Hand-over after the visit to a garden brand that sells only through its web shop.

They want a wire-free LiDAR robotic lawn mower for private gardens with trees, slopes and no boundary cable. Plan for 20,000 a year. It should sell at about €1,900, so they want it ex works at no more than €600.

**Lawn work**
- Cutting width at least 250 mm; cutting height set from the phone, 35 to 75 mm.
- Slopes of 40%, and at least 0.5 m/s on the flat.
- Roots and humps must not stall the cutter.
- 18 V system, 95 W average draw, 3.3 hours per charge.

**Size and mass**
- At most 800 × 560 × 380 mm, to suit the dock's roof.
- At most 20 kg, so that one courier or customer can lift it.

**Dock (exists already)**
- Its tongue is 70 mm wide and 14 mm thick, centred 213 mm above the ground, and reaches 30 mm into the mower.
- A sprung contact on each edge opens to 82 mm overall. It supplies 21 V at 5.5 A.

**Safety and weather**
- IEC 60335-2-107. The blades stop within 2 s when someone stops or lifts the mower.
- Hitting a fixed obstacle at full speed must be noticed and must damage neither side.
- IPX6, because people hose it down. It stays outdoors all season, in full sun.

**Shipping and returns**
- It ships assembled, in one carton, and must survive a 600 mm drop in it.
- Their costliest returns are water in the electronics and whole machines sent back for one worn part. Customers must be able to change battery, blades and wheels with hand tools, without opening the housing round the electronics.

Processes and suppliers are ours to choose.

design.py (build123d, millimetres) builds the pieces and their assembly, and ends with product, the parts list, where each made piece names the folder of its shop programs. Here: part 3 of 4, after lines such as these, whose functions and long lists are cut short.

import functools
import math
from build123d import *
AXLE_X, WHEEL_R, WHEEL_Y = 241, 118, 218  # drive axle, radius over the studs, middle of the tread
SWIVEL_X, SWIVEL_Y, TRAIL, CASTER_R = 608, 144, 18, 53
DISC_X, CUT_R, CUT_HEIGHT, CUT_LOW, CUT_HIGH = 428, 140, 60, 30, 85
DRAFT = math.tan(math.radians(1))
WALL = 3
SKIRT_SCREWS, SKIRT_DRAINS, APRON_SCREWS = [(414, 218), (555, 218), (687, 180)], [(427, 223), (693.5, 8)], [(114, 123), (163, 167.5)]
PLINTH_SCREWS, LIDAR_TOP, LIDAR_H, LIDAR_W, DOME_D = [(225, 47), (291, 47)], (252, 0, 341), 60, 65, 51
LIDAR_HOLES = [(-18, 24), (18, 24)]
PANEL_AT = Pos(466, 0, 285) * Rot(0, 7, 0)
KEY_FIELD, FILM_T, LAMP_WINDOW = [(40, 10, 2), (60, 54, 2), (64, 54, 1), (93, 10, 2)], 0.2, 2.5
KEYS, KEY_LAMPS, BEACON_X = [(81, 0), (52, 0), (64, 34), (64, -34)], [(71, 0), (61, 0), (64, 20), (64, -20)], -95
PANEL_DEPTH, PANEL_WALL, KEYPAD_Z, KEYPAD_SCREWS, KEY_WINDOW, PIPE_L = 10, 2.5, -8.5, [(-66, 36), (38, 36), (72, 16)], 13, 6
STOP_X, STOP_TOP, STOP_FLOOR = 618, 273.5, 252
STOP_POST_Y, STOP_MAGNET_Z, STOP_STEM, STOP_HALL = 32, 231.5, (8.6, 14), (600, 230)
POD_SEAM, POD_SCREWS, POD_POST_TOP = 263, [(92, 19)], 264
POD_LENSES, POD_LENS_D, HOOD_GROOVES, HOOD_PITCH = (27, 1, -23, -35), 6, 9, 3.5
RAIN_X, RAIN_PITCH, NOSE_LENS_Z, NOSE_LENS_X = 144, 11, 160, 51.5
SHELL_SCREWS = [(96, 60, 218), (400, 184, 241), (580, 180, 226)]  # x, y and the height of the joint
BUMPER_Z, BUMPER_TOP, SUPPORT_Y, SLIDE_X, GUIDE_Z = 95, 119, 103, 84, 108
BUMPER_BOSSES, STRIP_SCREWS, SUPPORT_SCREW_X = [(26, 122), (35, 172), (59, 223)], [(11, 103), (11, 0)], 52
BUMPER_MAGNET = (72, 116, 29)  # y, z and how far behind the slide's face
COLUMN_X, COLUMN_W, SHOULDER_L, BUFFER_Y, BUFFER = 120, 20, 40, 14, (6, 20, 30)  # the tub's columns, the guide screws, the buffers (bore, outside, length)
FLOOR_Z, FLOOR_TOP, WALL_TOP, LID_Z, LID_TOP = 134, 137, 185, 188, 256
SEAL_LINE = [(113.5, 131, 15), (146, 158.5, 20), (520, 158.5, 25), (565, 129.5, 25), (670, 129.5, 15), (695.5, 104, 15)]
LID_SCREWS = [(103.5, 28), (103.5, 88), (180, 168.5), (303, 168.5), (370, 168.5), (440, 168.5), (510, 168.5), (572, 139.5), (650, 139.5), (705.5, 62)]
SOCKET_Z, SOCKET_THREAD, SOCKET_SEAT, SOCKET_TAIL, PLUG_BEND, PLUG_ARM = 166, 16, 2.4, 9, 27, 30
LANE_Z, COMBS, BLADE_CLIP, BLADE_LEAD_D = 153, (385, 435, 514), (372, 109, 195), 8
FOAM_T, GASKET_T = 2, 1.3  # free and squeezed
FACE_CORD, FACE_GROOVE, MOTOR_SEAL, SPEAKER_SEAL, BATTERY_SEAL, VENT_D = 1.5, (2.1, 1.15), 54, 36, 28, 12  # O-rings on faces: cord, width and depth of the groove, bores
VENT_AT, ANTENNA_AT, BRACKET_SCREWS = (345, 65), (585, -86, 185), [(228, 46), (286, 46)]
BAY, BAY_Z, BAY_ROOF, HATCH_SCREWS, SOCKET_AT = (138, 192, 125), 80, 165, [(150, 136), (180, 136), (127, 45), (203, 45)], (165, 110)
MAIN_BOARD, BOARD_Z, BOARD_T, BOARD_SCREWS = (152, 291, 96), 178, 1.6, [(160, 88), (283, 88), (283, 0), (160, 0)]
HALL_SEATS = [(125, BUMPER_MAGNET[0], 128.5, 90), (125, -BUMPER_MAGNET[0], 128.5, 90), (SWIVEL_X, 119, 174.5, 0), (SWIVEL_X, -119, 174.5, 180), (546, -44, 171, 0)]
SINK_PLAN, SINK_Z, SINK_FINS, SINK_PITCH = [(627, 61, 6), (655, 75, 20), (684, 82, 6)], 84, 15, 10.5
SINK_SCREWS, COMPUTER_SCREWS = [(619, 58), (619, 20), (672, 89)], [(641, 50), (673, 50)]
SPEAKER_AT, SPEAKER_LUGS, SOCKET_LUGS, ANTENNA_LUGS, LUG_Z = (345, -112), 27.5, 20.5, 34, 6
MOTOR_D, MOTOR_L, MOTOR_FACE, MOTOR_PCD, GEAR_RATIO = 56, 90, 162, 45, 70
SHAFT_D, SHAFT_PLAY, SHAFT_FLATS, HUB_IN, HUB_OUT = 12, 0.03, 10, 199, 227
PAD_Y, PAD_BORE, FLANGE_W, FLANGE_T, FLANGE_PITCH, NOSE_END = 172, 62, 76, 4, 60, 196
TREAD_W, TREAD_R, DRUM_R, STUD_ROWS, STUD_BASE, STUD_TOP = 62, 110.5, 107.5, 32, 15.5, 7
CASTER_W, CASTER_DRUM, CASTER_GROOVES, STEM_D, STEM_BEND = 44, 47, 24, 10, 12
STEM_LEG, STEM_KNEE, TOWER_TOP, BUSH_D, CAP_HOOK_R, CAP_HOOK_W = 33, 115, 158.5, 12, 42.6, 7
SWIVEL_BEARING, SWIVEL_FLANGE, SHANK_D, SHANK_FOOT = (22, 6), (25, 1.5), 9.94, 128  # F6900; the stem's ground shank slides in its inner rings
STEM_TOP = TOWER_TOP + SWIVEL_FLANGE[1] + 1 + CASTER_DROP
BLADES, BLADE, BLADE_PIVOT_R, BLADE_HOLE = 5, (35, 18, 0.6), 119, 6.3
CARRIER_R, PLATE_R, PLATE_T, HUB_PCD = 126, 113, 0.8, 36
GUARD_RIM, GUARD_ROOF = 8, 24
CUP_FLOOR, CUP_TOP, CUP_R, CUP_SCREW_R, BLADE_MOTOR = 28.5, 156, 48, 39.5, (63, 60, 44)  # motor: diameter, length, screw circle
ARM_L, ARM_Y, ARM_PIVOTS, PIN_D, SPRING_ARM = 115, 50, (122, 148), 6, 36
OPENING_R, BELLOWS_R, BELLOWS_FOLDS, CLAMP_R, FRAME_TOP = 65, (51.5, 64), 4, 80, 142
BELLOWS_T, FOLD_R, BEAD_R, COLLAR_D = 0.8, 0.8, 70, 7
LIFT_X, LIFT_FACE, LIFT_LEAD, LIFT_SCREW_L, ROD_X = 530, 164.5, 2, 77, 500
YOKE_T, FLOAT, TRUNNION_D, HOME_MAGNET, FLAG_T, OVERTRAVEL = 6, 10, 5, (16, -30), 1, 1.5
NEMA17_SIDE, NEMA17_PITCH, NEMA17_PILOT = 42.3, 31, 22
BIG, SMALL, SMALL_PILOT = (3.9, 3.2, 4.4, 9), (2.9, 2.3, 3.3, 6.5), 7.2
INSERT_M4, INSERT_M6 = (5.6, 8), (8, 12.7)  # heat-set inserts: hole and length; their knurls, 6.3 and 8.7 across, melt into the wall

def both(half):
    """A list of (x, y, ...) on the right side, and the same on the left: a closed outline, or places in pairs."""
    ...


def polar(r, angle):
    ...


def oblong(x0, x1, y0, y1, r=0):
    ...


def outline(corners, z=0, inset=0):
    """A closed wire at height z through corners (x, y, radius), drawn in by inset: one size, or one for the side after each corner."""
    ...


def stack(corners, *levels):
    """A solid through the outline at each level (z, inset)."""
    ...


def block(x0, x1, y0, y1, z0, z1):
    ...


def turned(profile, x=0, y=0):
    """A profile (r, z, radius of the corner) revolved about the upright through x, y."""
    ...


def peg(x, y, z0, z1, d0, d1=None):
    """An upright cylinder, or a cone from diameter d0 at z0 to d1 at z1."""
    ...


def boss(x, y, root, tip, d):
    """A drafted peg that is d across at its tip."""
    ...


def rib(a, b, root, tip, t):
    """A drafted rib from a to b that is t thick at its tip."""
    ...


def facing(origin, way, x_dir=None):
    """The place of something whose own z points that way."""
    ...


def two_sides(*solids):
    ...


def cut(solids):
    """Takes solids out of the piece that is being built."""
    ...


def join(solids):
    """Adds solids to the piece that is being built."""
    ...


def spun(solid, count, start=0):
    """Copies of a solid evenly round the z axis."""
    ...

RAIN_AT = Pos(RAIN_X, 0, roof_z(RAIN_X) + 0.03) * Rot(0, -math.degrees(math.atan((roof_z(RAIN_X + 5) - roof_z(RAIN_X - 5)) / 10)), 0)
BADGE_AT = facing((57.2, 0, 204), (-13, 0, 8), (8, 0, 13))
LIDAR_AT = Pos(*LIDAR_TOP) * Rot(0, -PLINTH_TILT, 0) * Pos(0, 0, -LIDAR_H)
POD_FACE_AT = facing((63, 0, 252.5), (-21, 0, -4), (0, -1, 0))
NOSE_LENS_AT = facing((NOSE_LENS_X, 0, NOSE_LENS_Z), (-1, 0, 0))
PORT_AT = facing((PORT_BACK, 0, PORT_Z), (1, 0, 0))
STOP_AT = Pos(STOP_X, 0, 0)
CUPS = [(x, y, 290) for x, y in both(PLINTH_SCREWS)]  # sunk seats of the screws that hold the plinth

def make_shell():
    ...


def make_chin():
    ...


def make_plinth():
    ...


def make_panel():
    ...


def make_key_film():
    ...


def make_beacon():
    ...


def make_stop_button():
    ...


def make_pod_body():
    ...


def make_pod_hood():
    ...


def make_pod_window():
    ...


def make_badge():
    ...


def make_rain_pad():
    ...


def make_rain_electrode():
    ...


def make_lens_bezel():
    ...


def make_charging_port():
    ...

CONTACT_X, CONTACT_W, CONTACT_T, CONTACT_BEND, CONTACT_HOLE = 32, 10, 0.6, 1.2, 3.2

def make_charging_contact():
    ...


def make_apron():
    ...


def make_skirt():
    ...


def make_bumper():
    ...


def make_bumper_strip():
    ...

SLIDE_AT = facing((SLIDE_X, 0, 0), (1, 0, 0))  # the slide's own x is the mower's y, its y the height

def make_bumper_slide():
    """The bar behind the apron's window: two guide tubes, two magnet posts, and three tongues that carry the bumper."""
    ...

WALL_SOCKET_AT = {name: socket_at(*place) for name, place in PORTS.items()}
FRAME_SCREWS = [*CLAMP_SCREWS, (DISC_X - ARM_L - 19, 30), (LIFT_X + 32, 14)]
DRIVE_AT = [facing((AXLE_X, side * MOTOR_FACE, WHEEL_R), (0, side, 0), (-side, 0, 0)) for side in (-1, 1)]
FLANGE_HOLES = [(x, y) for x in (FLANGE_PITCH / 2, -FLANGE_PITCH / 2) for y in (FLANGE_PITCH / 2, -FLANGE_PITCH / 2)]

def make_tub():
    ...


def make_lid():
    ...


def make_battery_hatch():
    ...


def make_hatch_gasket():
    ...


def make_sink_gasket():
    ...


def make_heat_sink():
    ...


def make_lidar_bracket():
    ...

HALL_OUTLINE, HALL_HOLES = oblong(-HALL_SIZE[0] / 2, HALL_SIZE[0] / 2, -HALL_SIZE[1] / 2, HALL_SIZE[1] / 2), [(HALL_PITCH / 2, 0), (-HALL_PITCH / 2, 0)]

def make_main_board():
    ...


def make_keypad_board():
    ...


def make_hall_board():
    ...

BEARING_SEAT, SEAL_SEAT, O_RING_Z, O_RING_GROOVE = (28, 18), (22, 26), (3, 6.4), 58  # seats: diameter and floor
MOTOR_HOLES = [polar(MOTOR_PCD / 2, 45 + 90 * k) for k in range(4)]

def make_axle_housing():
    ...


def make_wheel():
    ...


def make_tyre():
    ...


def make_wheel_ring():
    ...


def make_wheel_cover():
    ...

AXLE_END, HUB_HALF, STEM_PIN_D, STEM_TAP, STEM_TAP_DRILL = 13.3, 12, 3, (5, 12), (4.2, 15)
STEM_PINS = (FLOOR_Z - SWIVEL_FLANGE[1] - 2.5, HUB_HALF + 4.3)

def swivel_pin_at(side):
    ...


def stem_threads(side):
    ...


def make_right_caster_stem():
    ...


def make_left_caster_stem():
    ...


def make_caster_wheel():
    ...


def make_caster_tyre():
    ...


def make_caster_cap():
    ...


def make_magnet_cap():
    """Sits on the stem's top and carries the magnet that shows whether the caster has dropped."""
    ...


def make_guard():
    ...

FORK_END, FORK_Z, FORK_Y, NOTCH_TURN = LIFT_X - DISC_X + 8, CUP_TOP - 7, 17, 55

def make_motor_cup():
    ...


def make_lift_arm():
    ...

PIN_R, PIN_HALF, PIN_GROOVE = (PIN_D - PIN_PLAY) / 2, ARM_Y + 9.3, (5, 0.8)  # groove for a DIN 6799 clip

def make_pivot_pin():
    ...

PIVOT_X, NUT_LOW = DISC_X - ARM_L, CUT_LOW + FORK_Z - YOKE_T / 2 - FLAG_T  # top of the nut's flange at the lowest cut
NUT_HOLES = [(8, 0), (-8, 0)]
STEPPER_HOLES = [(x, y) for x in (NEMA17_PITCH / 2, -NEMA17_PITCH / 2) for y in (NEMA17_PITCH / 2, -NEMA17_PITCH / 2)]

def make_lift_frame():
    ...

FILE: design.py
def stepper_window():
    return facing((LIFT_X, -18, FRAME_TOP + 7), (0, -1, 0)) * stack(oblong(-9, 9, -4.5, 4.5, 1), (2, 0), (100, -1.7))


def make_lift_yoke():
    """Rests on the flag on the lift nut and can rise off it; its trunnions carry the cup's fork. z from its underside."""
    mid, rod = YOKE_T / 2, ROD_X - LIFT_X
    plan = both([(rod, 5), (-6, 13, 3), (6, 13, 3), (13, 4, 2)])
    def eye(x, y, d, low=0, high=YOKE_T):
        return turned([(0, low), (d / 2, low), (d / 2 + DRAFT * (high - mid), mid), (d / 2, high), (0, high)], x, y)
    with BuildPart() as yoke:
        join(stack(plan, (mid - 1.5, 0.05), (mid, 0), (mid + 1.5, 0.05)))
        join([eye(0, 0, 14.4), eye(rod, 0, 11, -2, 11), *(eye(u, v, 7.6) for u, v in NUT_HOLES)])
        join(two_sides(facing((0, 0, mid), (0, 1, 0)) * turned([(0, 6), (TRUNNION_D / 2, 6), (TRUNNION_D / 2, FORK_Y + 2.5), (TRUNNION_D / 2 - 0.5, FORK_Y + 3), (0, FORK_Y + 3)])))
        cut([peg(0, 0, -1, 11, 10.4, 10.5), peg(rod, 0, -3, 12, PIN_D + 0.3), *(peg(u, v, -1, 11, 4.3) for u, v in NUT_HOLES)])
    return yoke.part


FLAG_OUTLINE = [(-12.5, -9, 4), (HOME_MAGNET[0] - 5, -9, 2), (HOME_MAGNET[0] - 5, HOME_MAGNET[1] - 5, 3), (HOME_MAGNET[0] + 5, HOME_MAGNET[1] - 5, 3), (HOME_MAGNET[0] + 5, 9, 6), (-12.5, 9, 4)]
FLAG_HOLES = [((0, 0), 10.3), (HOME_MAGNET, 6.1), *((place, 3.2) for place in NUT_HOLES)]


def make_home_flag():
    """Clamped on the lift nut by the float screws; it carries the magnet that marks the lowest cut, whether the deck floats or not."""
    with BuildPart() as flag:
        with BuildSketch():
            add(Face(outline(FLAG_OUTLINE)))
            for place, d in FLAG_HOLES:
                with Locations(place):
                    Circle(d / 2, mode=Mode.SUBTRACT)
        extrude(amount=FLAG_T, dir=(0, 0, 1))
    return flag.part


def bellows_folds(side=0):
    """The folds' rounded corners (r, z, radius) from the bottom up: on the wall's outside (1), in its middle (0) or on its inside (-1)."""
    low = CUT_HEIGHT + GUARD_ROOF + WALL + 4
    step = (FLOOR_TOP - 5 - low) / (2 * BELLOWS_FOLDS)
    slant = BELLOWS_T / 2 * math.hypot(BELLOWS_R[1] - BELLOWS_R[0], step) / step
    return [(BELLOWS_R[k % 2] + side * slant, low + k * step, FOLD_R - side * (-1) ** k * BELLOWS_T / 2) for k in range(2 * BELLOWS_FOLDS + 1)]


def make_bellows():
    """As it hangs at the drawn cutting height, about the disc's axis."""
    low, high, neck, outside, inside = CUT_HEIGHT + GUARD_ROOF + WALL, FLOOR_TOP, OPENING_R - 0.3, bellows_folds(1), bellows_folds(-1)
    flange = [(neck, high - 0.4), (neck + 0.1, high), (CLAMP_R - 5, high), (CLAMP_R - 5, high + 2), (BEAD_R + 1, high + 2), (BEAD_R + 0.4, high + 2.5), (BEAD_R - 0.4, high + 2.5), (BEAD_R - 1, high + 2), (neck - 1.4, high + 2), (neck - 2, high - 0.3)]
    with BuildPart() as bellows:
        join(turned([(30.5, low), (outside[0][0], low), *outside, *flange, *reversed(inside), (inside[0][0], low + 1.9), (30.5, low + 1.9)]))
        cut(spun(peg(CUP_SCREW_R, 0, low - 1, low + 3, COLLAR_D), 4, 45))
    return bellows.part


HUB_FOOT, HUB_TOP, SET_SCREW_Z, BLADE_SHAFT_D, SPIGOT_D, SPIGOT_L = -3, 17, 11, 8, 20, 2.6
HUB_HOLES, DISC_PEGS = [polar(HUB_PCD / 2, 120 * k) for k in range(3)], [polar(HUB_PCD / 2 + 1, 60 + 120 * k) for k in range(3)]


def disc_hub(stock):
    """The hub as cast (with stock), or with its spigot turned, its bore reamed and its holes tapped."""
    r, end = SPIGOT_D / 2, HUB_FOOT - SPIGOT_L
    spigot = [(r + stock, end), (r + stock + 0.1, HUB_FOOT - stock)] if stock else [(r - 0.6, end), (r, end + 0.6), (r, HUB_FOOT)]
    with BuildPart() as hub:
        with BuildSketch(Plane.XZ):
            Polygon((0, end), *spigot, (23.5, HUB_FOOT - stock), (23.3, HUB_FOOT + 4), (9.9, HUB_FOOT + 4), (9.4, HUB_TOP), (0, HUB_TOP), align=None)
        revolve(axis=Axis.Z)
        join([peg(x, y, 0, HUB_FOOT + 8, 8.6, 8.2) for x, y in HUB_HOLES])
        cut([peg(0, 0, end - 1, HUB_FOOT + 2.5, 13.2, 12.4), *(peg(x, y, HUB_FOOT - 1, HUB_FOOT + 5, 4.6, 4.2) for x, y in DISC_PEGS)])
        if stock:
            cut(peg(0, 0, HUB_FOOT, HUB_TOP + 1, 7.4, 6.4))
        else:
            cut([peg(0, 0, HUB_FOOT, HUB_TOP + 1, BLADE_SHAFT_D), *(peg(x, y, HUB_FOOT - 1, HUB_FOOT + 9, 4) for x, y in HUB_HOLES), facing((0, 0, SET_SCREW_Z), (-1, 0, 0)) * peg(0, 0, 0, 11, 4)])
    return hub.part


def make_disc_hub():
    return disc_hub(0)


BLADE_TURN = 8
BLADE_PIVOTS = [polar(BLADE_PIVOT_R, BLADE_TURN + 360 * k / BLADES) for k in range(BLADES)]


def make_blade_carrier():
    """Centred on the hub's spigot. Three pegs clock it in the hub, and below they centre the lower plate."""
    r, under_side, (hole, length) = SPIGOT_D / 2 + 0.04, HUB_FOOT - 3, INSERT_M4
    dowel = [(0, under_side - 1.4), (1.5, under_side - 1.4), (1.95, under_side - 0.9), (1.95, HUB_FOOT + 1.2), (1.5, HUB_FOOT + 2), (0, HUB_FOOT + 2)]
    with BuildPart() as carrier:
        with BuildSketch(Plane.XZ):
            Polygon((r, under_side), (28, under_side), (46, 1), (CARRIER_R, 1), (CARRIER_R - 0.2, 7), (CARRIER_R - 2.6, 7), (CARRIER_R - 2.8, 4), (45, 4), (27, HUB_FOOT), (r + 0.4, HUB_FOOT), (r, HUB_FOOT - 0.4), align=None)
        revolve(axis=Axis.Z)
        join([boss(x, y, 3, length + 4, 12.6) for x, y in BLADE_PIVOTS] + spun(rib((46, 0), (CARRIER_R - 1.5, 0), 3, 6.5, 1.8), 2 * BLADES, BLADE_TURN + 18) + [turned(dowel, x, y) for x, y in DISC_PEGS])
        cut([peg(x, y, 0, length + 2, hole) for x, y in BLADE_PIVOTS] + [peg(x, y, HUB_FOOT - 4, HUB_FOOT + 1, 4.3) for x, y in HUB_HOLES])
    return carrier.part


def plate_face(t=0):
    """The lower plate's dish from its middle to its rim, t under its upper face."""
    return [(0, HUB_FOOT - 3 - t), (34, HUB_FOOT - 3 - t), (PLATE_R, -1.4 - t)]


PLATE_HOLE_D = (4.3, 4)  # for the screws, and for the pegs


def make_lower_plate():
    with BuildPart() as plate:
        with BuildSketch(Plane.XZ):
            Polygon(*plate_face(), *reversed(plate_face(PLATE_T)), align=None)
        revolve(axis=Axis.Z)
        with Locations(*HUB_HOLES):
            Hole(PLATE_HOLE_D[0] / 2, 10)
        with Locations(*DISC_PEGS):
            Hole(PLATE_HOLE_D[1] / 2, 10)
    return plate.part


BLADE_TIP = round(math.sqrt(CUT_R ** 2 - (BLADE[1] / 2) ** 2) - BLADE_PIVOT_R, 1)
BLADE_BEVEL = 20


def make_blade():
    length, width, t = BLADE
    run = t / math.tan(math.radians(BLADE_BEVEL))
    with BuildPart() as blade:
        with BuildSketch(Plane.YZ.offset(BLADE_TIP - length)):
            Polygon((-width / 2, 0), (width / 2, 0), (width / 2 - run, t), (run - width / 2, t), align=None)
        extrude(amount=length)
        with Locations((0, 0, t)):
            Hole(BLADE_HOLE / 2, t)
    return blade.part


# ---- Coil springs (wire, outside, active coils, free and fitted length)
BUMPER_SPRING, STOP_SPRING = (1.5, 20, 6, 40, COLUMN_X - SLIDE_X - WALL), (0.7, 9.5, 6, 27, STOP_TOP - 2.5 - STOP_FLOOR)
FLOAT_SPRING = (1, 15, 7, 62, CUT_HEIGHT + ARM_PIVOTS[0] - 1.5 - FRAME_TOP)


def tube(bore, outside, length, z=0):
    with BuildPart() as part:
        with BuildSketch(Plane.XY.offset(z)):
            Circle(outside / 2)
            Circle(bore / 2, mode=Mode.SUBTRACT)
        extrude(amount=length)
    return part.part


def coil(wire, outside, coils, free, fitted):
    return tube(outside - 2 * wire, outside, fitted)


def make_bumper_spring():
    return coil(*BUMPER_SPRING)


def make_stop_spring():
    return coil(*STOP_SPRING)


def make_float_spring():
    return coil(*FLOAT_SPRING)


# ---- Standard parts
LIDAR_PLUG_BEND, CLIP_REACH = 21.5, 10


def round_part(*profile, adding=(), less=()):
    """A profile (r, z) revolved about z, with solids added and taken out."""
    with BuildPart() as part:
        with BuildSketch(Plane.XZ):
            Polygon(*profile, align=None)
        revolve(axis=Axis.Z)
        if adding:
            join(list(adding))
        if less:
            cut(list(less))
    return part.part


def hexagon(across_flats, z0, z1):
    return stack([polar(across_flats / math.sqrt(3), 60 * k) for k in range(6)], (z0, 0), (z1, 0))


def cross_recess(d, top):
    arm, w = 0.52 * d, 0.1 * d
    return stack([(arm, w), (w, w), (w, arm), (-w, arm), (-w, w), (-arm, w), (-arm, -w), (-w, -w), (-w, -arm), (w, -arm), (w, -w), (arm, -w)], (top - 0.45 * d, 0), (top + 1, 0))


def shank(d, length):
    return (0, -length), (0.39 * d, -length), (d / 2, 0.12 * d - length), (d / 2, 0)


def tapping_screw(d, length):
    head, high = 0.95 * d, 0.83 * d
    return round_part((0, -length), (0.1 * d, -length), (d / 2, 0.8 * d - length), (d / 2, 0), (head, 0), (head, 0.58 * high), (0.66 * head, high), (0, high), less=[cross_recess(d, high)])


def cap_screw(d, length):
    head, key = {3: (2.75, 2.5), 4: (3.5, 3), 6: (5, 5)}[d]
    return round_part(*shank(d, length), (head, 0), (head, 0.9 * d), (0.9 * head, d), (0, d), less=[hexagon(key, 0.45 * d, d + 1)])


def button_screw(d, length):
    return round_part(*shank(d, length), (0.95 * d, 0), (0.95 * d, 0.08 * d), (0.8 * d, 0.3 * d), (0.4 * d, 0.55 * d), (0, 0.55 * d), less=[hexagon(0.6 * d, 0.22 * d, d)])


def nut(d, across_flats, high):
    with BuildPart() as part:
        with BuildSketch():
            RegularPolygon(across_flats / 2, 6, major_radius=False)
            Circle(d / 2, mode=Mode.SUBTRACT)
        extrude(amount=high)
    return part.part


def disc(d, high, edge=0.2):
    return round_part((0, 0), (d / 2 - edge, 0), (d / 2, edge), (d / 2, high - edge), (d / 2 - edge, high), (0, high))


def make_set_screw():
    return round_part(*shank(4, 6), (0, 0), less=[hexagon(2, -2.3, 1)])


def make_guide_screw():
    top = SHOULDER_L
    return round_part((0, -11), (2.4, -11), (3, -10.4), (3, 0), (4, 0), (4, top), (6.5, top), (6.5, top + 5), (6, top + 5.5), (0, top + 5.5), less=[hexagon(4, top + 2.2, top + 6)])


def make_float_screw():
    top = YOKE_T + FLOAT
    return round_part(*shank(3, 4), (2, 0), (2, top), (3, top), (3, top + 2.6), (2.6, top + 3), (0, top + 3), less=[hexagon(2, top + 1, top + 4)])


def make_blade_screw():
    return round_part(*shank(4, 6), (3, 0), (3, 1), (4.5, 1), (4.5, 2), (3.2, 3.4), (0, 3.4), less=[hexagon(2.5, 1.4, 4)])


def make_e_clip():
    with BuildPart() as clip:
        with BuildSketch():
            Circle(5.5)
            Circle(2.5, mode=Mode.SUBTRACT)
            Polygon((0, -2.05), (6, -2.05), (6, 2.05), (0, 2.05), align=None, mode=Mode.SUBTRACT)
        extrude(amount=0.7)
    return clip.part


def make_bush():
    return round_part((5.03, -9), (5.7, -9), (6.04, -8.5), (6.04, 0), (9, 0), (9, 1), (5.03, 1))


def make_swivel_outer_ring():
    """z = 0 under its flange; the groove is the balls' race."""
    (d, width), (flange, t) = SWIVEL_BEARING, SWIVEL_FLANGE
    race = t - width / 2
    return round_part((7, t - width), (d / 2 - 0.3, t - width), (d / 2, t - width + 0.3), (d / 2, 0), (flange / 2, 0), (flange / 2, t), (7, t), (7, race + 1.45), (9.3, race + 1.45), (9.3, race - 1.45), (7, race - 1.45))


def make_swivel_inner_ring():
    width, t = SWIVEL_BEARING[1], SWIVEL_FLANGE[1]
    race = t - width / 2
    return round_part((STEM_D / 2, t - width), (6.9, t - width), (6.9, race - 1.4), (9.25, race - 1.4), (9.25, race + 1.4), (6.9, race + 1.4), (6.9, t), (STEM_D / 2, t))


def make_arm_bush():
    return round_part((3.02, -7), (3.7, -7), (4.02, -6.5), (4.02, 0), (6, 0), (6, 1), (3.3, 1), (3.02, 0.7))


def heat_set_insert(d, hole, length):
    return round_part((d / 2, -length), (hole / 2 - 0.2, -length), (hole / 2 + 0.04, 1 - length), (hole / 2 + 0.04, 0), (d / 2, 0))


def make_shaft_seal():
    return round_part((10.65, 0), (11, 0.7), (11, 6.3), (10.65, 7), (9.7, 7), (9.6, 2), (8.1, 2), (8.1, 6.6), (7.6, 6.6), (5.95, 5), (7.5, 2), (7.5, 0))


def make_bonded_seal_lip():
    return round_part((2.25, 0.3), (2.35, -0.15), (2.5, -0.15), (2.7, 0), (2.7, 1), (2.5, 1.15), (2.35, 1.15), (2.25, 0.7))


def make_spring_washer():
    return round_part((1.55, 0), (3.1, 0), (3.1, 0.8), (1.55, 0.8), less=[block(0, 4, -0.15, 0.15, -1, 2)])


def make_o_ring():
    with BuildPart() as o_ring:
        Torus(O_RING_GROOVE / 2 + 1.25, 1.25)
    return o_ring.part


def face_seal(bore):
    with BuildPart() as o_ring:
        Torus((bore + FACE_CORD) / 2, FACE_CORD / 2)
    return o_ring.part


def collar(r, outside):
    """Out along a collar's face from the thread, through the groove of its O-ring."""
    width, depth = FACE_GROOVE
    return (r, depth), (r + width - 0.2, depth), (r + width - 0.2, 0), (outside, 0)


def make_wall_socket():
    """M12 socket, fitted from inside; z = 0 on its flange."""
    r, (width, depth) = SOCKET_THREAD / 2, FACE_GROOVE
    return round_part((0, -SOCKET_TAIL), (7, -SOCKET_TAIL), (7, -3), (11, -3), (11, 0), (r + width - 0.2, 0), (r + width - 0.2, -depth), (r, -depth), (r, 9.4), (r - 0.6, 10), (6, 10), (6, 1), (0, 1))


def angled_plug(front, bend):
    """A moulded M12 plug: the profile of its coupling, and the height of its arm, which points along x."""
    return round_part(*front, (6.5, bend + 4), (4, bend + 6.5), (0, bend + 6.5), adding=[facing((0, 0, bend), (1, 0, 0)) * peg(0, 0, 0, PLUG_ARM, 12, 10)])


def make_wall_plug():
    return angled_plug([(0, 1.5), (5.5, 1.5), (6, 2), (6, 10), (7.5, 10), (7.5, 18), (6.5, 18)], PLUG_BEND)


def make_lidar_plug():
    return angled_plug([(0, 9), (6, 9), (6, 1.5), (7.5, 1.5), (7.5, 14.5), (6.5, 14.5)], LIDAR_PLUG_BEND)


def make_cable_clip():
    """z = 0 under its tab; the lead runs along x."""
    r = BLADE_LEAD_D / 2
    with BuildPart() as clip:
        join([facing((0, CLIP_REACH, r + 1.2), (1, 0, 0)) * peg(0, 0, -5, 5, 2 * r + 2.4), stack(oblong(-5, 5, -5, CLIP_REACH), (0, 0), (2.4, 0))])
        cut([facing((0, CLIP_REACH, r + 1.2), (1, 0, 0)) * peg(0, 0, -6, 6, 2 * r), peg(0, 0, -1, 3, BIG[2])])
    return clip.part


def make_vent():
    return round_part((3.5, -10), (5.4, -10), (6, -9.4), *collar(VENT_D / 2, 9), (9, 5), (7.5, 6), (0, 6), (0, 3), (3.5, 3))


def make_lid_seal():
    line = outline(both(SEAL_LINE))
    with BuildPart() as cord:
        with BuildSketch(Plane(origin=line.position_at(0), z_dir=line.tangent_at(0))):
            Circle(2)
        sweep(path=line)
    return cord.part


def make_ring_terminal():
    with BuildPart() as terminal:
        with BuildSketch():
            Circle(3.2)
            Rectangle(9, 3.6, align=(Align.MIN, Align.CENTER))
            Circle(1.6, mode=Mode.SUBTRACT)
        extrude(amount=0.8)
        join(facing((6, 0, 2.2), (1, 0, 0)) * peg(0, 0, 0, 7, 4.2))
    return terminal.part


WHEEL_SHAFT_END, STEPPER_L, NUT_FLANGE, NUT_STUB = HUB_OUT - WALL - MOTOR_FACE, 26, 3.5, 7
BLADE_FACE, BLADE_MOTOR_HOLES = CUP_FLOOR + WALL, [polar(BLADE_MOTOR[2] / 2, 90 * k) for k in range(4)]


def make_wheel_motor():
    """Stator, Hall sensors and ring gear in one case; z from its face."""
    r = MOTOR_D / 2
    return round_part((0, -MOTOR_L), (r - 4, -MOTOR_L), (r - 2, 2 - MOTOR_L), (r - 2, -44), (r, -44), (r, 0), (13.9, 0), (13.9, 2), (9.5, 2), (9.5, 0), (6.03, 0), (6.03, -7), (18, -7), (18, -9), (22, -9), (22, -40),
                      (3.03, -40), (3.03, -45), (13.4, -45), (13.4, -82), (3.03, -82), (3.03, -87), (0, -87), less=[peg(x, y, -8, 1, 4) for x, y in MOTOR_HOLES])


def make_wheel_rotor():
    return round_part((0, -86.8), (3, -86.8), (3, -81), (13, -81), (13, -46), (3, -46), (3, -39.9), (4.5, -39.9), (4.5, -31), (0, -31))


def make_wheel_shaft():
    """The reducer's planet carriers and its output shaft."""
    r = (SHAFT_D - SHAFT_PLAY) / 2
    return round_part((0, -30.5), (5, -30.5), (5, -39), (21.5, -39), (21.5, -9.2), (12, -9.2), (12, -7.1), (r, -7.1), (r, WHEEL_SHAFT_END - 0.8), (r - 0.8, WHEEL_SHAFT_END), (3, WHEEL_SHAFT_END), (3, WHEEL_SHAFT_END - 16), (0, WHEEL_SHAFT_END - 16),
                      less=spun(block(SHAFT_FLATS / 2, 9, -9, 9, HUB_IN - MOTOR_FACE - 1.5, 80), 2))


def make_blade_motor():
    """Stator and two sealed 6000 bearings in their case; z from its face."""
    d, length, _ = BLADE_MOTOR
    return round_part((5.03, -WALL), (12.5, -WALL), (13, 0.5 - WALL), (13, 0), (d / 2, 0), (d / 2, length - 3), (d / 2 - 3, length), (0, length), (0, length - 3), (5.03, length - 3), (5.03, length - 11), (15.4, length - 11), (15.4, 10), (5.03, 10),
                      less=[peg(x, y, -1, 9, 4) for x, y in BLADE_MOTOR_HOLES])


def make_blade_rotor():
    r, top, neck, end = BLADE_SHAFT_D / 2 - 0.01, BLADE_MOTOR[1], HUB_TOP - BLADE_FACE, HUB_FOOT + 2.8 - BLADE_FACE
    return round_part((2, end), (r - 0.4, end), (r, end + 0.4), (r, neck), (5, neck), (5, 10.1), (15, 10.1), (15, top - 11.1), (5, top - 11.1), (5, top - 3.2), (0, top - 3.2), (0, end + 11), (2, end + 11),
                      less=[block(-9, 0.5 - r, -9, 9, end + 7.5, neck - 1)])


def make_lift_motor():
    half, corner = NEMA17_SIDE / 2, NEMA17_SIDE / 2 - 4.5
    with BuildPart() as motor:
        join(stack(both([(-half, corner), (-corner, half), (corner, half), (half, corner)]), (-STEPPER_L, 0), (0, 0)))
        join(peg(0, 0, 0, 2, NEMA17_PILOT))
        cut([peg(0, 0, -7, 3, 8.1), peg(0, 0, -22, -7, 26.4), block(-8, 8, -half - 1, 3.5 - half, -19.5, -14), *(peg(x, y, -4.5, 1, 3) for x, y in STEPPER_HOLES)])
    return motor.part


def make_lift_screw():
    return round_part((0, -21.9), (13, -21.9), (13, -7.1), (4, -7.1), (4, LIFT_SCREW_L - 0.8), (3.2, LIFT_SCREW_L), (1.5, LIFT_SCREW_L), (1.5, LIFT_SCREW_L - 8), (0, LIFT_SCREW_L - 8))


def make_lift_nut():
    return round_part((4, -NUT_STUB), (5.1, -NUT_STUB), (5.1, -NUT_FLANGE), (11, -NUT_FLANGE), (11, 0), (5.1, 0), (5.1, 10), (4, 10), less=spun(peg(*NUT_HOLES[0], -4, 1, 3), 4))


def make_lidar():
    half, r = LIDAR_W / 2, DOME_D / 2
    with BuildPart() as lidar:
        join(stack(oblong(-half, half, -half, half, 8), (0, 0), (24, 0), (26, 2)))
        join(turned([(0, 25), (r, 25), (r, LIDAR_H - 17, 24), (12, LIDAR_H, 3), (0, LIDAR_H)]))
        join(peg(0, 0, -9, 0, 12))  # M12 connector
        cut([peg(x, y, -1, 6, 3) for x, y in both(LIDAR_HOLES)])
    return lidar.part


def make_pod_camera():
    with BuildPart() as camera:
        join(stack(oblong(-32, 39, -1, 9, 2), (-14, 0), (-2.2, 0)))
        join([turned([(0, -3), (POD_LENS_D / 2, -3), (POD_LENS_D / 2, 0.2), (2.2, 0.2), (2, -0.5), (0, -0.2)], -y, 4) for y in POD_LENSES])
    return camera.part


def make_nose_camera():
    return round_part((0, -14), (6.95, -14), (6.95, 0.2), (5.5, 0.2), (5.2, -0.4), (3, 0.5), (0, 0.9), adding=[stack(oblong(-10, 10, -10, 10, 2), (-22, 0), (-14, 0))])


def make_battery():
    x0, x1, half = BAY
    with BuildPart() as battery:
        join(stack(oblong(x0, x1, -half, half, 8), (BAY_Z + 0.3, 0.6), (BAY_ROOF, 0.6)))
        cut(block(SOCKET_AT[0] - 9.1, SOCKET_AT[0] + 9.1, SOCKET_AT[1] - 4.1, SOCKET_AT[1] + 4.1, BAY_ROOF - 9, BAY_ROOF + 1))
    return battery.part


def lugs(pitch, z):
    """A strap with a screw hole at each end."""
    return stack(oblong(-pitch - 4, pitch + 4, -4, 4, 3.5), (z, 0), (z + BOARD_T, 0)).cut(*(peg(x, 0, z - 1, z + 3, 3.2) for x in (pitch, -pitch)))


def make_battery_socket():
    with BuildPart() as socket:
        join([stack(oblong(-11, 11, -6, 6, 1), (-WALL, 0), (LUG_Z + 4, 0)), block(-9, 9, -4, 4, -WALL - 8, 0), peg(0, 0, 0, 2.5, BATTERY_SEAL + 5), lugs(SOCKET_LUGS, LUG_Z)])  # its flange covers the O-ring
    return socket.part


def make_computer():
    with BuildPart() as computer:
        join([stack(oblong(635.5, 678, -56, 56, 3), (0, 0), (1.6, 0)), block(645, 669, -15, 15, -5.5, 0), block(648, 668, 18, 44, 1.6, 5), block(640, 674, -42, 12, 1.6, 9)])
        with Locations(*[(x, y, 1.6) for x, y in both(COMPUTER_SCREWS)]):
            Hole(1.6, 1.6)
    return computer.part


def make_antenna():
    with BuildPart() as antenna:
        join([stack(oblong(-30, 30, -20, 20, 5), (0, 0), (6, 0), (8, 2)), lugs(ANTENNA_LUGS, 0)])
    return antenna.part


def make_speaker():
    return round_part((17.4, 0), (20, 0), (20, 8), (18, 10), (0, 10), (0, 1.6), (6, 2.2), (17.4, 0.7), adding=[lugs(SPEAKER_LUGS, LUG_Z)])


# ---- Where the copies stand
DOWN, SIDES, IN_GROOVE = Rot(180, 0, 0), (-1, 1), Pos(0, 0, -FACE_GROOVE[1] / 2)
DECK_AT, LIFT_AT = Pos(DISC_X, 0, CUT_HEIGHT), Pos(LIFT_X, 0, LIFT_FACE)

NUT_AT = Pos(LIFT_X, 0, NUT_LOW + CUT_HEIGHT - CUT_LOW)
YOKE_AT = NUT_AT * Pos(0, 0, FLAG_T)
WHEEL_AT = [place * Pos(0, 0, WHEEL_Y - MOTOR_FACE) for place in DRIVE_AT]
SWIVEL_AT, SWIVEL_SEATS = [Pos(SWIVEL_X, side * SWIVEL_Y, 0) for side in SIDES], [Pos(0, 0, TOWER_TOP), Pos(0, 0, FLOOR_Z) * DOWN]
CASTER_AT = [facing((SWIVEL_X - TRAIL, side * SWIVEL_Y, CASTER_R), (0, side, 0)) for side in SIDES]
PIN_AT = [facing((x, 0, CUT_HEIGHT + z), (0, 1, 0), (0, 0, -1)) for x in (PIVOT_X, DISC_X) for z in ARM_PIVOTS]
BLADE_AT = [DECK_AT * Pos(x, y) * Rot(0, 0, math.degrees(math.atan2(y, x))) for x, y in BLADE_PIVOTS]
GUIDE_AT, BUFFER_AT = ([facing((COLUMN_X, side * y, GUIDE_Z), (-1, 0, 0)) for side in SIDES] for y in (SUPPORT_Y, BUFFER_Y))
CONTACT_AT = [PORT_AT * Rot(0, 0, turn) * Pos(CONTACT_X, 0, 2.5) for turn in (0, 180)]
HALL_AT = [Pos(x, y, z) * Rot(0, 0, turn) for x, y, z, turn in HALL_SEATS] + [Pos(STOP_HALL[0], 0, STOP_HALL[1] + BOARD_T) * Rot(0, 0, 90) * DOWN]
HALL_SCREWS_AT = [seat * Pos(0, 0, BOARD_T) for seat in HALL_AT[:-1]] + [HALL_AT[-1] * DOWN]
KEYPAD_AT, COMPUTER_AT = PANEL_AT * Pos(0, 0, KEYPAD_Z - BOARD_T), Pos(0, 0, SINK_Z + 11)
LIDAR_PLUG_AT = LIDAR_AT * Rot(0, 0, 90) * DOWN
STOP_POSTS = [Pos(STOP_X, side * STOP_POST_Y, STOP_FLOOR) for side in SIDES]


def at(places, z, turn=Location()):
    return [Pos(p[0], p[1], z) * turn for p in places]


if __name__ == "__main__":
    screw_39x13, screw_39x16, screw_29x65, screw_29x8, screw_29x95, screw_29x13 = (tapping_screw(*size) for size in ((3.9, 13), (3.9, 16), (2.9, 6.5), (2.9, 8), (2.9, 9.5), (2.9, 13)))
    screw_m3x6, screw_m3x8, screw_m4x10, screw_m6x16 = (cap_screw(*size) for size in ((3, 6), (3, 8), (4, 10), (6, 16)))
    button_m3x6, button_m4x10, button_m4x12, button_m5x10, button_m5x16 = (button_screw(*size) for size in ((3, 6), (4, 10), (4, 12), (5, 10), (5, 16)))
    inner_ring, outer_ring, thrust_washer, spring_pin = tube(12, 17.1, 8), tube(17.3, 28, 8), tube(10.5, 18, 1.6), tube(1.8, STEM_PIN_D, 16, -8)
    wheel, tyre, wheel_ring, wheel_cover, axle_housing_part = make_wheel(), make_tyre(), make_wheel_ring(), make_wheel_cover(), make_axle_housing()
    wheel_motor, wheel_rotor, wheel_shaft, shaft_seal, o_ring = make_wheel_motor(), make_wheel_rotor(), make_wheel_shaft(), make_shaft_seal(), make_o_ring()
    caster_wheel, caster_tyre, caster_cap, magnet_cap, bush = make_caster_wheel(), make_caster_tyre(), make_caster_cap(), make_magnet_cap(), make_bush()
    lift_arm, pivot_pin, e_clip, blade, blade_screw = make_lift_arm(), make_pivot_pin(), make_e_clip(), make_blade(), make_blade_screw()
    hall_board, light_pipe, electrode, contact, terminal = make_hall_board(), disc(1.95, PIPE_L, 0.1), make_rain_electrode(), make_charging_contact(), make_ring_terminal()
    bumper_spring, stop_spring, guide_screw, small_magnet, large_magnet = make_bumper_spring(), make_stop_spring(), make_guide_screw(), disc(6, 3), disc(10, 5)
    wheel_washer, axle_washer, post_washer, swivel_magnet = tube(6.4, 18, 1.6), tube(5.3, 15, 1), tube(3.2, 9, 0.8), tube(10, 20, 5)
    insert_m4, insert_m6, nut_m3, float_screw, buffer = heat_set_insert(4, *INSERT_M4), heat_set_insert(6, *INSERT_M6), nut(3, 5.5, 2.4), make_float_screw(), tube(*BUFFER)
    seal_ring, seal_lip, spring_washer, arm_bush = tube(5.4, 7, 1), make_bonded_seal_lip(), make_spring_washer(), make_arm_bush()
    wall_socket, wall_plug, socket_seal, socket_nut = make_wall_socket(), make_wall_plug(), face_seal(SOCKET_THREAD), nut(SOCKET_THREAD, 19, 3)
    swivel_inner, swivel_outer, swivel_shim = make_swivel_inner_ring(), make_swivel_outer_ring(), tube(10.1, 16, 1)
    assembly = Compound(children=[
        make_tub(),  # Tub-1
        make_apron(),  # Apron-1
        make_skirt(),  # Skirt-1
        *[place * screw_39x16 for place in at(both(APRON_SCREWS), FLOOR_Z - WALL, DOWN)],  # Apron screw
        *[place * screw_39x16 for place in at(both(SKIRT_SCREWS), FLOOR_Z - WALL, DOWN)],  # Skirt screw
        Pos(0, 0, FLOOR_TOP) * make_sink_gasket(),  # Sink gasket-1
        make_heat_sink(),  # Heat sink-1
        *[place * screw_39x13 for place in at(both(SINK_SCREWS), FLOOR_TOP + GASKET_T + WALL)],  # Sink screw
        COMPUTER_AT * make_computer(),  # Computer-1
        *[COMPUTER_AT * place * screw_29x65 for place in at(both(COMPUTER_SCREWS), BOARD_T)],  # Computer screw
        Pos(0, 0, BOARD_Z) * make_main_board(),  # Main board-1
        *[place * screw_29x95 for place in at(both(BOARD_SCREWS), BOARD_Z + BOARD_T)],  # Main board screw
        *[place * hall_board for place in HALL_AT],  # Hall board
        *[seat * place * screw_29x8 for seat in HALL_SCREWS_AT for place in at(HALL_HOLES, 0)],  # Hall board screw
        Pos(*SPEAKER_AT, FLOOR_TOP) * IN_GROOVE * face_seal(SPEAKER_SEAL),  # Speaker seal-1
        Pos(*SPEAKER_AT, FLOOR_TOP) * make_speaker(),  # Speaker-1
        *[Pos(*SPEAKER_AT) * Pos(side * SPEAKER_LUGS, 0, FLOOR_TOP + LUG_Z + BOARD_T) * screw_29x8 for side in SIDES],  # Speaker screw
        *[Pos(*SOCKET_AT) * Pos(side * SOCKET_LUGS, 0, BAY_ROOF + WALL + LUG_Z + BOARD_T) * screw_29x8 for side in SIDES],  # Socket screw
        Pos(*SOCKET_AT, BAY_ROOF + WALL) * IN_GROOVE * face_seal(BATTERY_SEAL),  # Battery seal-1
        Pos(*SOCKET_AT, BAY_ROOF + WALL) * make_battery_socket(),  # Battery socket-1
        make_battery(),  # Battery-1
        Pos(0, 0, BAY_Z - GASKET_T) * make_hatch_gasket(),  # Hatch gasket-1
        make_battery_hatch(),  # Battery hatch-1
        *[place * screw_39x16 for place in at(both(HATCH_SCREWS), BAY_Z - GASKET_T - WALL, DOWN)],  # Hatch screw
        Pos(0, 0, (WALL_TOP + LID_Z) / 2) * make_lid_seal(),  # Lid seal-1
        make_lid(),  # Lid-1
        *[place * screw_39x16 for place in at(both(LID_SCREWS), LID_Z + WALL)],  # Lid screw
        WALL_SOCKET_AT["nose"] * wall_socket,  # Nose socket-1
        WALL_SOCKET_AT["keypad"] * wall_socket,  # Keypad socket-1
        WALL_SOCKET_AT["LiDAR"] * wall_socket,  # LiDAR socket-1
        WALL_SOCKET_AT["charging"] * wall_socket,  # Charging socket-1
        *[place * IN_GROOVE * socket_seal for place in WALL_SOCKET_AT.values()],  # Socket seal
        *[place * Pos(0, 0, SOCKET_SEAT) * socket_nut for place in WALL_SOCKET_AT.values()],  # Socket nut
        WALL_SOCKET_AT["nose"] * wall_plug,  # Nose plug-1
        WALL_SOCKET_AT["keypad"] * wall_plug,  # Keypad plug-1
        WALL_SOCKET_AT["LiDAR"] * wall_plug,  # LiDAR plug-1
        WALL_SOCKET_AT["charging"] * wall_plug,  # Charging plug-1
        LIDAR_PLUG_AT * make_lidar_plug(),  # LiDAR head plug-1
        Pos(*BLADE_CLIP) * make_cable_clip(),  # Cable clip-1
        Pos(*BLADE_CLIP) * Pos(0, 0, 2.4) * screw_39x13,  # Clip screw-1
        Pos(*VENT_AT, LID_TOP) * DOWN * IN_GROOVE * face_seal(VENT_D),  # Vent seal-1
        Pos(*VENT_AT, LID_TOP) * make_vent(),  # Vent-1
        Pos(*VENT_AT, LID_TOP - WALL) * DOWN * nut(12, 18, 6),  # Vent nut-1
        Pos(*ANTENNA_AT) * make_antenna(),  # Antenna-1
        *[Pos(*ANTENNA_AT) * Pos(side * ANTENNA_LUGS, 0, BOARD_T) * screw_29x8 for side in SIDES],  # Antenna screw
        make_lidar_bracket(),  # LiDAR bracket-1
        *[place * screw_39x13 for place in at(both(BRACKET_SCREWS), LID_TOP + 3 + WALL)],  # Bracket screw
        LIDAR_AT * make_lidar(),  # LiDAR-1
        *[LIDAR_AT * place * screw_m3x8 for place in at(both(LIDAR_HOLES), -WALL, DOWN)],  # LiDAR screw

        make_shell(),  # Shell-1
        *[Pos(x, y, z - WALL) * DOWN * screw_39x16 for x, y, z in both(SHELL_SCREWS)],  # Shell screw
        make_plinth(),  # Plinth-1
        make_pod_body(),  # Pod body-1
        make_pod_hood(),  # Pod hood-1
        POD_FACE_AT * make_pod_window(),  # Pod window-1
        POD_FACE_AT * make_pod_camera(),  # Pod camera-1
        *[Pos(x, y, z - 2.5) * DOWN * screw_29x13 for x, y, z in CUPS + [(x, y, POD_POST_TOP) for x, y in both(POD_SCREWS)]],  # Trim screw
        make_chin(),  # Chin-1
        NOSE_LENS_AT * make_lens_bezel(),  # Lens bezel-1
        NOSE_LENS_AT * make_nose_camera(),  # Nose camera-1
        BADGE_AT * make_badge(),  # Badge-1
        RAIN_AT * make_rain_pad(),  # Rain pad-1
        *[RAIN_AT * Pos(0, side * RAIN_PITCH / 2, 1.8) * electrode for side in SIDES],  # Rain electrode
        PANEL_AT * make_panel(),  # Panel-1
        PANEL_AT * Pos(0, 0, -FILM_T) * make_key_film(),  # Key film-1
        *[PANEL_AT * place * light_pipe for place in at(KEY_LAMPS, -PIPE_L)],  # Light pipe
        PANEL_AT * Pos(BEACON_X, 0, 0) * make_beacon(),  # Beacon-1
        KEYPAD_AT * make_keypad_board(),  # Keypad board-1
        *[KEYPAD_AT * place * screw_29x8 for place in at(both(KEYPAD_SCREWS), 0, DOWN)],  # Keypad screw
        PORT_AT * make_charging_port(),  # Charging port-1
        *[place * contact for place in CONTACT_AT],  # Charging contact
        *[place * Pos(0, 0, CONTACT_T) * screw_m3x8 for place in CONTACT_AT],  # Contact screw
        *[place * Pos(0, 0, -2.5) * Rot(0, 180, 0) * terminal for place in CONTACT_AT],  # Ring terminal
        *[place * Pos(0, 0, -3.3) * DOWN * spring_washer for place in CONTACT_AT],  # Contact washer
        *[place * Pos(0, 0, -4.1) * DOWN * nut_m3 for place in CONTACT_AT],  # Contact nut
        STOP_AT * make_stop_button(),  # Stop button-1
        facing((STOP_X - 2.5, 0, STOP_MAGNET_Z), (1, 0, 0)) * large_magnet,  # Stop magnet-1
        *[place * stop_spring for place in STOP_POSTS],  # Stop spring
        *[place * Pos(0, 0, -8) * DOWN * post_washer for place in STOP_POSTS],  # Stop washer
        *[place * Pos(0, 0, -8.8) * DOWN * screw_29x95 for place in STOP_POSTS],  # Stop screw

        make_bumper(),  # Bumper-1
        make_bumper_strip(),  # Bumper strip-1
        *[place * screw_39x16 for place in at(both(STRIP_SCREWS), BUMPER_Z - WALL, DOWN)],  # Strip screw
        SLIDE_AT * make_bumper_slide(),  # Bumper slide-1
        *[Pos(SUPPORT_SCREW_X, y, BUMPER_Z - 4) * DOWN * screw_39x16 for y in (-SUPPORT_Y, 0, SUPPORT_Y)],  # Bumper screw
        *[SLIDE_AT * Pos(side * BUMPER_MAGNET[0], *BUMPER_MAGNET[1:]) * large_magnet for side in SIDES],  # Bumper magnet
        *[SLIDE_AT * Pos(side * SUPPORT_Y, GUIDE_Z, WALL) * bumper_spring for side in SIDES],  # Bumper spring
        *[place * buffer for place in BUFFER_AT],  # Buffer
        *[place * insert_m6 for place in GUIDE_AT],  # Guide insert
        *[place * guide_screw for place in GUIDE_AT],  # Guide screw

        *[place * wheel_motor for place in DRIVE_AT],  # Wheel motor
        *[place * wheel_rotor for place in DRIVE_AT],  # Wheel rotor
        *[place * wheel_shaft for place in DRIVE_AT],  # Wheel shaft
        *[place * axle_housing_part for place in DRIVE_AT],  # Axle housing
        *[place * Pos(0, 0, BEARING_SEAT[1] - z) * inner_ring for place in DRIVE_AT for z in (8, 16)],  # Bearing inner ring
        *[place * Pos(0, 0, BEARING_SEAT[1] - z) * outer_ring for place in DRIVE_AT for z in (8, 16)],  # Bearing outer ring
        *[place * Pos(0, 0, SEAL_SEAT[1]) * shaft_seal for place in DRIVE_AT],  # Shaft seal
        *[place * Pos(0, 0, sum(O_RING_Z) / 2) * o_ring for place in DRIVE_AT],  # O-ring
        *[drive * place * seal_ring for drive in DRIVE_AT for place in at(MOTOR_HOLES, 4)],  # Bonded seal ring
        *[drive * place * seal_lip for drive in DRIVE_AT for place in at(MOTOR_HOLES, 4)],  # Bonded seal lip
        *[drive * place * screw_m4x10 for drive in DRIVE_AT for place in at(MOTOR_HOLES, 5)],  # Wheel motor screw
        *[drive * place * screw_39x16 for drive in DRIVE_AT for place in at(FLANGE_HOLES, PAD_Y - MOTOR_FACE + FLANGE_T)],  # Housing screw
        *[place * wheel for place in WHEEL_AT],  # Wheel
        *[place * tyre for place in WHEEL_AT],  # Tyre
        *[place * seat * wheel_ring for place in WHEEL_AT for seat in (Pos(0, 0, TREAD_W / 2 - 1.5), Pos(0, 0, 2 - TREAD_W / 2) * DOWN)],  # Wheel ring
        *[place * Pos(0, 0, HUB_OUT - WHEEL_Y) * wheel_washer for place in WHEEL_AT],  # Wheel washer
        *[place * Pos(0, 0, HUB_OUT - WHEEL_Y + 1.6) * screw_m6x16 for place in WHEEL_AT],  # Wheel screw
        *[place * wheel_cover for place in WHEEL_AT],  # Wheel cover

        SWIVEL_AT[0] * make_left_caster_stem(),  # Left caster stem-1
        SWIVEL_AT[1] * make_right_caster_stem(),  # Right caster stem-1
        *[place * seat * swivel_inner for place in SWIVEL_AT for seat in SWIVEL_SEATS],  # Swivel inner ring
        *[place * seat * swivel_outer for place in SWIVEL_AT for seat in SWIVEL_SEATS],  # Swivel outer ring
        *[place * Pos(0, 0, FLOOR_Z - SWIVEL_FLANGE[1] - 1) * swivel_shim for place in SWIVEL_AT],  # Swivel washer
        *[place * swivel_pin_at(side) * spring_pin for place, side in zip(SWIVEL_AT, SIDES)],  # Swivel pin
        *[place * Pos(0, 0, STEM_TOP) * magnet_cap for place in SWIVEL_AT],  # Magnet cap
        *[place * Pos(0, 0, STEM_TOP + 1) * swivel_magnet for place in SWIVEL_AT],  # Swivel magnet
        *[place * Pos(0, 0, STEM_TOP + 5.9) * button_m5x16 for place in SWIVEL_AT],  # Swivel screw
        *[place * caster_wheel for place in CASTER_AT],  # Caster wheel
        *[place * caster_tyre for place in CASTER_AT],  # Caster tyre
        *[place * caster_cap for place in CASTER_AT],  # Caster cap
        *[place * turn * Pos(0, 0, HUB_HALF) * bush for place in CASTER_AT for turn in (Location(), DOWN)],  # Axle bush
        *[place * Pos(0, 0, 1.5 - STEM_PINS[1]) * thrust_washer for place in CASTER_AT],  # Axle washer
        *[place * Pos(0, 0, -STEM_PINS[1]) * Rot(90, 0, 0) * spring_pin for place in CASTER_AT],  # Axle pin
        *[place * Pos(0, 0, AXLE_END) * axle_washer for place in CASTER_AT],  # Axle end washer
        *[place * Pos(0, 0, AXLE_END + 1) * button_m5x10 for place in CASTER_AT],  # Axle screw

        make_lift_frame(),  # Lift frame-1
        *[place * screw_39x13 for place in at(both(FRAME_SCREWS), FRAME_TOP)],  # Frame screw
        Pos(DISC_X, 0, 0) * make_bellows(),  # Bellows-1
        LIFT_AT * make_lift_motor(),  # Lift motor-1
        LIFT_AT * make_lift_screw(),  # Lift screw-1
        NUT_AT * make_lift_nut(),  # Lift nut-1
        *[LIFT_AT * place * screw_m3x6 for place in at(STEPPER_HOLES, WALL)],  # Lift motor screw
        Pos(ROD_X, 0, FRAME_TOP + 7) * disc(PIN_D, 100, 0.6),  # Guide rod-1
        LIFT_AT * Pos(0, 0, LIFT_SCREW_L) * post_washer,  # Lift end washer-1
        LIFT_AT * Pos(0, 0, LIFT_SCREW_L + 0.8) * button_m3x6,  # Lift end screw-1
        NUT_AT * make_home_flag(),  # Home flag-1
        YOKE_AT * make_lift_yoke(),  # Lift yoke-1
        *[YOKE_AT * place * float_screw for place in at(NUT_HOLES, 0)],  # Float screw
        NUT_AT * Pos(*HOME_MAGNET) * small_magnet,  # Lift magnet-1
        *[Pos(PIVOT_X, 0, CUT_HEIGHT + z) * lift_arm for z in ARM_PIVOTS],  # Lift arm
        *[facing((x, side * (ARM_Y + 8), CUT_HEIGHT + z), (0, side, 0)) * arm_bush for z in ARM_PIVOTS for side in SIDES for x in (PIVOT_X, DISC_X)],  # Arm bush
        *[place * pivot_pin for place in PIN_AT],  # Pivot pin
        *[place * Pos(0, 0, PIN_HALF + 0.05) * e_clip for place in PIN_AT],  # Pin clip
        Pos(PIVOT_X + SPRING_ARM, 0, FRAME_TOP) * make_float_spring(),  # Float spring-1
        DECK_AT * make_motor_cup(),  # Motor cup-1
        DECK_AT * make_guard(),  # Guard-1
        *[DECK_AT * place * screw_39x16 for place in at([polar(CUP_SCREW_R, 45 + 90 * k) for k in range(4)], GUARD_ROOF, DOWN)],  # Guard screw
        DECK_AT * Pos(0, 0, BLADE_FACE) * IN_GROOVE * face_seal(MOTOR_SEAL),  # Motor seal-1
        DECK_AT * Pos(0, 0, BLADE_FACE) * make_blade_motor(),  # Blade motor-1
        DECK_AT * Pos(0, 0, BLADE_FACE) * make_blade_rotor(),  # Blade rotor-1
        *[DECK_AT * place * screw_m4x10 for place in at(BLADE_MOTOR_HOLES, CUP_FLOOR, DOWN)],  # Blade motor screw
        DECK_AT * make_disc_hub(),  # Disc hub-1
        DECK_AT * facing((-3.5 - 6, 0, SET_SCREW_Z), (-1, 0, 0)) * make_set_screw(),  # Hub set screw-1
        DECK_AT * Pos(0, 0, HUB_FOOT + 2.5) * DOWN * tube(4.3, 12, 1),  # Hub washer-1
        DECK_AT * Pos(0, 0, HUB_FOOT + 1.5) * DOWN * button_m4x10,  # Hub screw-1
        DECK_AT * make_blade_carrier(),  # Blade carrier-1
        DECK_AT * make_lower_plate(),  # Lower plate-1
        *[DECK_AT * place * button_m4x12 for place in at(HUB_HOLES, HUB_FOOT - 3 - PLATE_T, DOWN)],  # Disc screw
        *[place * Pos(0, 0, 1) * DOWN * insert_m4 for place in BLADE_AT],  # Blade insert
        *[place * blade for place in BLADE_AT],  # Blade
        *[place * Pos(0, 0, 1) * DOWN * blade_screw for place in BLADE_AT],  # Blade screw
    ])


    # ---- The product
    def copies(name, *numbers):
        """Copies 1 to n of a piece, or those from a first to a last number."""
        return [f"{name}-{k}" for k in range(numbers[0] if len(numbers) > 1 else 1, numbers[-1] + 1)]

    def of(k, *names):
        return [f"{name}-{k}" for name in names]

    def made(name, material, finish, **more):
        return {name: {"folder": name.lower().replace(" ", "_"), "material": material, "finish": finish, **more}}

    def standard(size, *names, **more):
        return {name: {"bought": size, **more} for name in names}

    def unit(name, bought, material, finish, grams, **more):
        return {name: {"bought": bought, "material": material, "finish": finish, "grams": grams, **more}}

    def thread(d, pitch, places, z0, z1, male=False):
        return [{"male": male, "d": d, "pitch": pitch, "from": [x, y, z0], "to": [x, y, z1]} for x, y in places]

    def locked(kind, d, length, grams, *names):
        """Stainless screws with a patch of nylon on the thread."""
        pitch = {3: 0.5, 4: 0.7, 5: 0.8, 6: 1}[d]
        return standard(f"stainless {kind} M{d} x {length} with locking patch", *names, grams=grams, threads=thread(d, pitch, AXIS, 0, -length, True), **STAINLESS)

    def spot(place, *point):
        return [round(v, 2) for v in (place * Pos(*point)).position]

    BLUE, BLACK, RED, TYRE = "#7d8aa3 plastic", "#202123 plastic", "#d0202c plastic", "#1a1a1b plastic"
    GEARMOTOR = f"brushless motor 18 V 40 W 3500 rpm with Hall sensors and planetary gearbox {GEAR_RATIO}:1, d 56, shaft 12 with two flats"
    SPINDLE = "brushless motor 18 V 120 W 2800 rpm with Hall sensors, sealed, d 63 x 60, shaft 8"
    STEPPER = "lead screw stepper motor 17 x 26, 1 A, Tr8 x 2, 77 long, end tapped M3, with nut"
    BEARING, BONDED_SEAL, AXIS = "sealed ball bearing 6001-2RS, 12 x 28 x 8", "bonded seal M4, 4.5 x 7 x 1, nitrile", [(0, 0)]
    SWIVEL = "stainless sealed flanged ball bearing F6900-2RS, 10 x 22 x 6, flange 25 x 1.5"
    CAP, BUTTON, STAINLESS = "socket cap screw", "button head screw", {"material": "stainless steel 304", "finish": "stainless steel"}
    pieces = {
        **made("Shell", "ASA", BLUE), **made("Chin", "ASA", BLUE), **made("Plinth", "ASA", BLUE), **made("Pod hood", "ASA", BLUE), **made("Badge", "ASA", BLUE), **made("Rain pad", "ASA", BLUE),
        **made("Pod body", "ASA", BLACK), **made("Pod window", "PC", "#0c0c0e plastic"), **made("Lens bezel", "ASA", BLACK), **made("Charging port", "ASA", BLACK),
        **made("Panel", "PC", "#2b2c2f plastic"), **made("Key film", "PET", "#2b2c2f plastic", flexible=True), **made("Beacon", "PC", "#14b8b0 plastic"), **made("Stop button", "ASA", RED),
        **made("Rain electrode", "stainless steel 304", "stainless steel"), **made("Charging contact", "phosphor bronze", "nickel"),
        **made("Tub", "PP-GF30", BLACK), **made("Lid", "PP-GF30", BLACK), **made("Apron", "PP", BLACK), **made("Skirt", "PP", BLACK), **made("Battery hatch", "PP-GF30", BLACK),
        **made("Hatch gasket", "foam", "black foam"), **made("Sink gasket", "foam", "black foam"),
        **made("Heat sink", "aluminium A380", "black paint"), **made("LiDAR bracket", "aluminium A380", "aluminium"), **made("Axle housing", "aluminium A380", "aluminium"),
        **made("Main board", "FR4", "green"), **made("Keypad board", "FR4", "green"), **made("Hall board", "FR4", "green"),
        **made("Bumper", "ASA", "#2c2d2f plastic"), **made("Bumper strip", "ASA", BLACK), **made("Bumper slide", "PA6-GF30", BLACK),
        **made("Wheel", "PA6-GF30", BLACK), **made("Tyre", "TPU", TYRE), **made("Wheel ring", "ASA", RED), **made("Wheel cover", "ASA", "#38393b plastic"),
        **made("Left caster stem", "stainless steel 304", "stainless steel", threads=stem_threads(-1)), **made("Right caster stem", "stainless steel 304", "stainless steel", threads=stem_threads(1)),
        **made("Caster wheel", "PP", BLACK), **made("Caster tyre", "TPE", TYRE), **made("Caster cap", "PP", BLACK), **made("Magnet cap", "PA6-GF30", BLACK),
        **made("Lift frame", "PA6-GF30", BLACK), **made("Lift arm", "PA6-GF30", BLACK), **made("Lift yoke", "PA6-GF30", BLACK), **made("Motor cup", "PA6-GF30", BLACK),
        **made("Pivot pin", "cold-heading steel C10C", "zinc steel"), **made("Bellows", "rubber EPDM", "black rubber"), **made("Guard", "PP-GF30", BLACK),
        **made("Disc hub", "aluminium A380", "aluminium"), **made("Blade carrier", "PA6-GF30", BLACK), **made("Lower plate", "stainless steel 304", "stainless steel"),
        **made("Blade", "stainless steel 420", "stainless steel"), **made("Home flag", "stainless steel 304", "stainless steel"),
        **made("Bumper spring", "stainless steel 304", "stainless steel"), **made("Stop spring", "stainless steel 304", "stainless steel"), **made("Float spring", "spring steel", "zinc steel"),

        **standard("TAPPING 3.9x16", "Apron screw", "Skirt screw", "Hatch screw", "Lid screw", "Shell screw", "Strip screw", "Bumper screw", "Housing screw", "Guard screw", **STAINLESS),
        **standard("TAPPING 3.9x13", "Sink screw", "Bracket screw", "Frame screw", "Clip screw", **STAINLESS), **standard("TAPPING 2.9x13", "Trim screw", **STAINLESS),
        **standard("TAPPING 2.9x9.5", "Main board screw", "Stop screw", **STAINLESS), **standard("TAPPING 2.9x6.5", "Computer screw", **STAINLESS),
        **standard("TAPPING 2.9x8", "Hall board screw", "Keypad screw", "Speaker screw", "Socket screw", "Antenna screw", **STAINLESS),
        **standard("ISO4762 M3x8", "Contact screw", **STAINLESS), **standard("ISO4032 M3", "Contact nut", **STAINLESS), **standard("ISO4035 M12x1.5", "Vent nut"), **standard("DIN6799 5", "Pin clip"),
        **locked(CAP, 3, 6, 0.7, "Lift motor screw"), **locked(CAP, 3, 8, 0.8, "LiDAR screw"), **locked(CAP, 4, 10, 1.6, "Wheel motor screw", "Blade motor screw"), **locked(CAP, 6, 16, 5.7, "Wheel screw"),
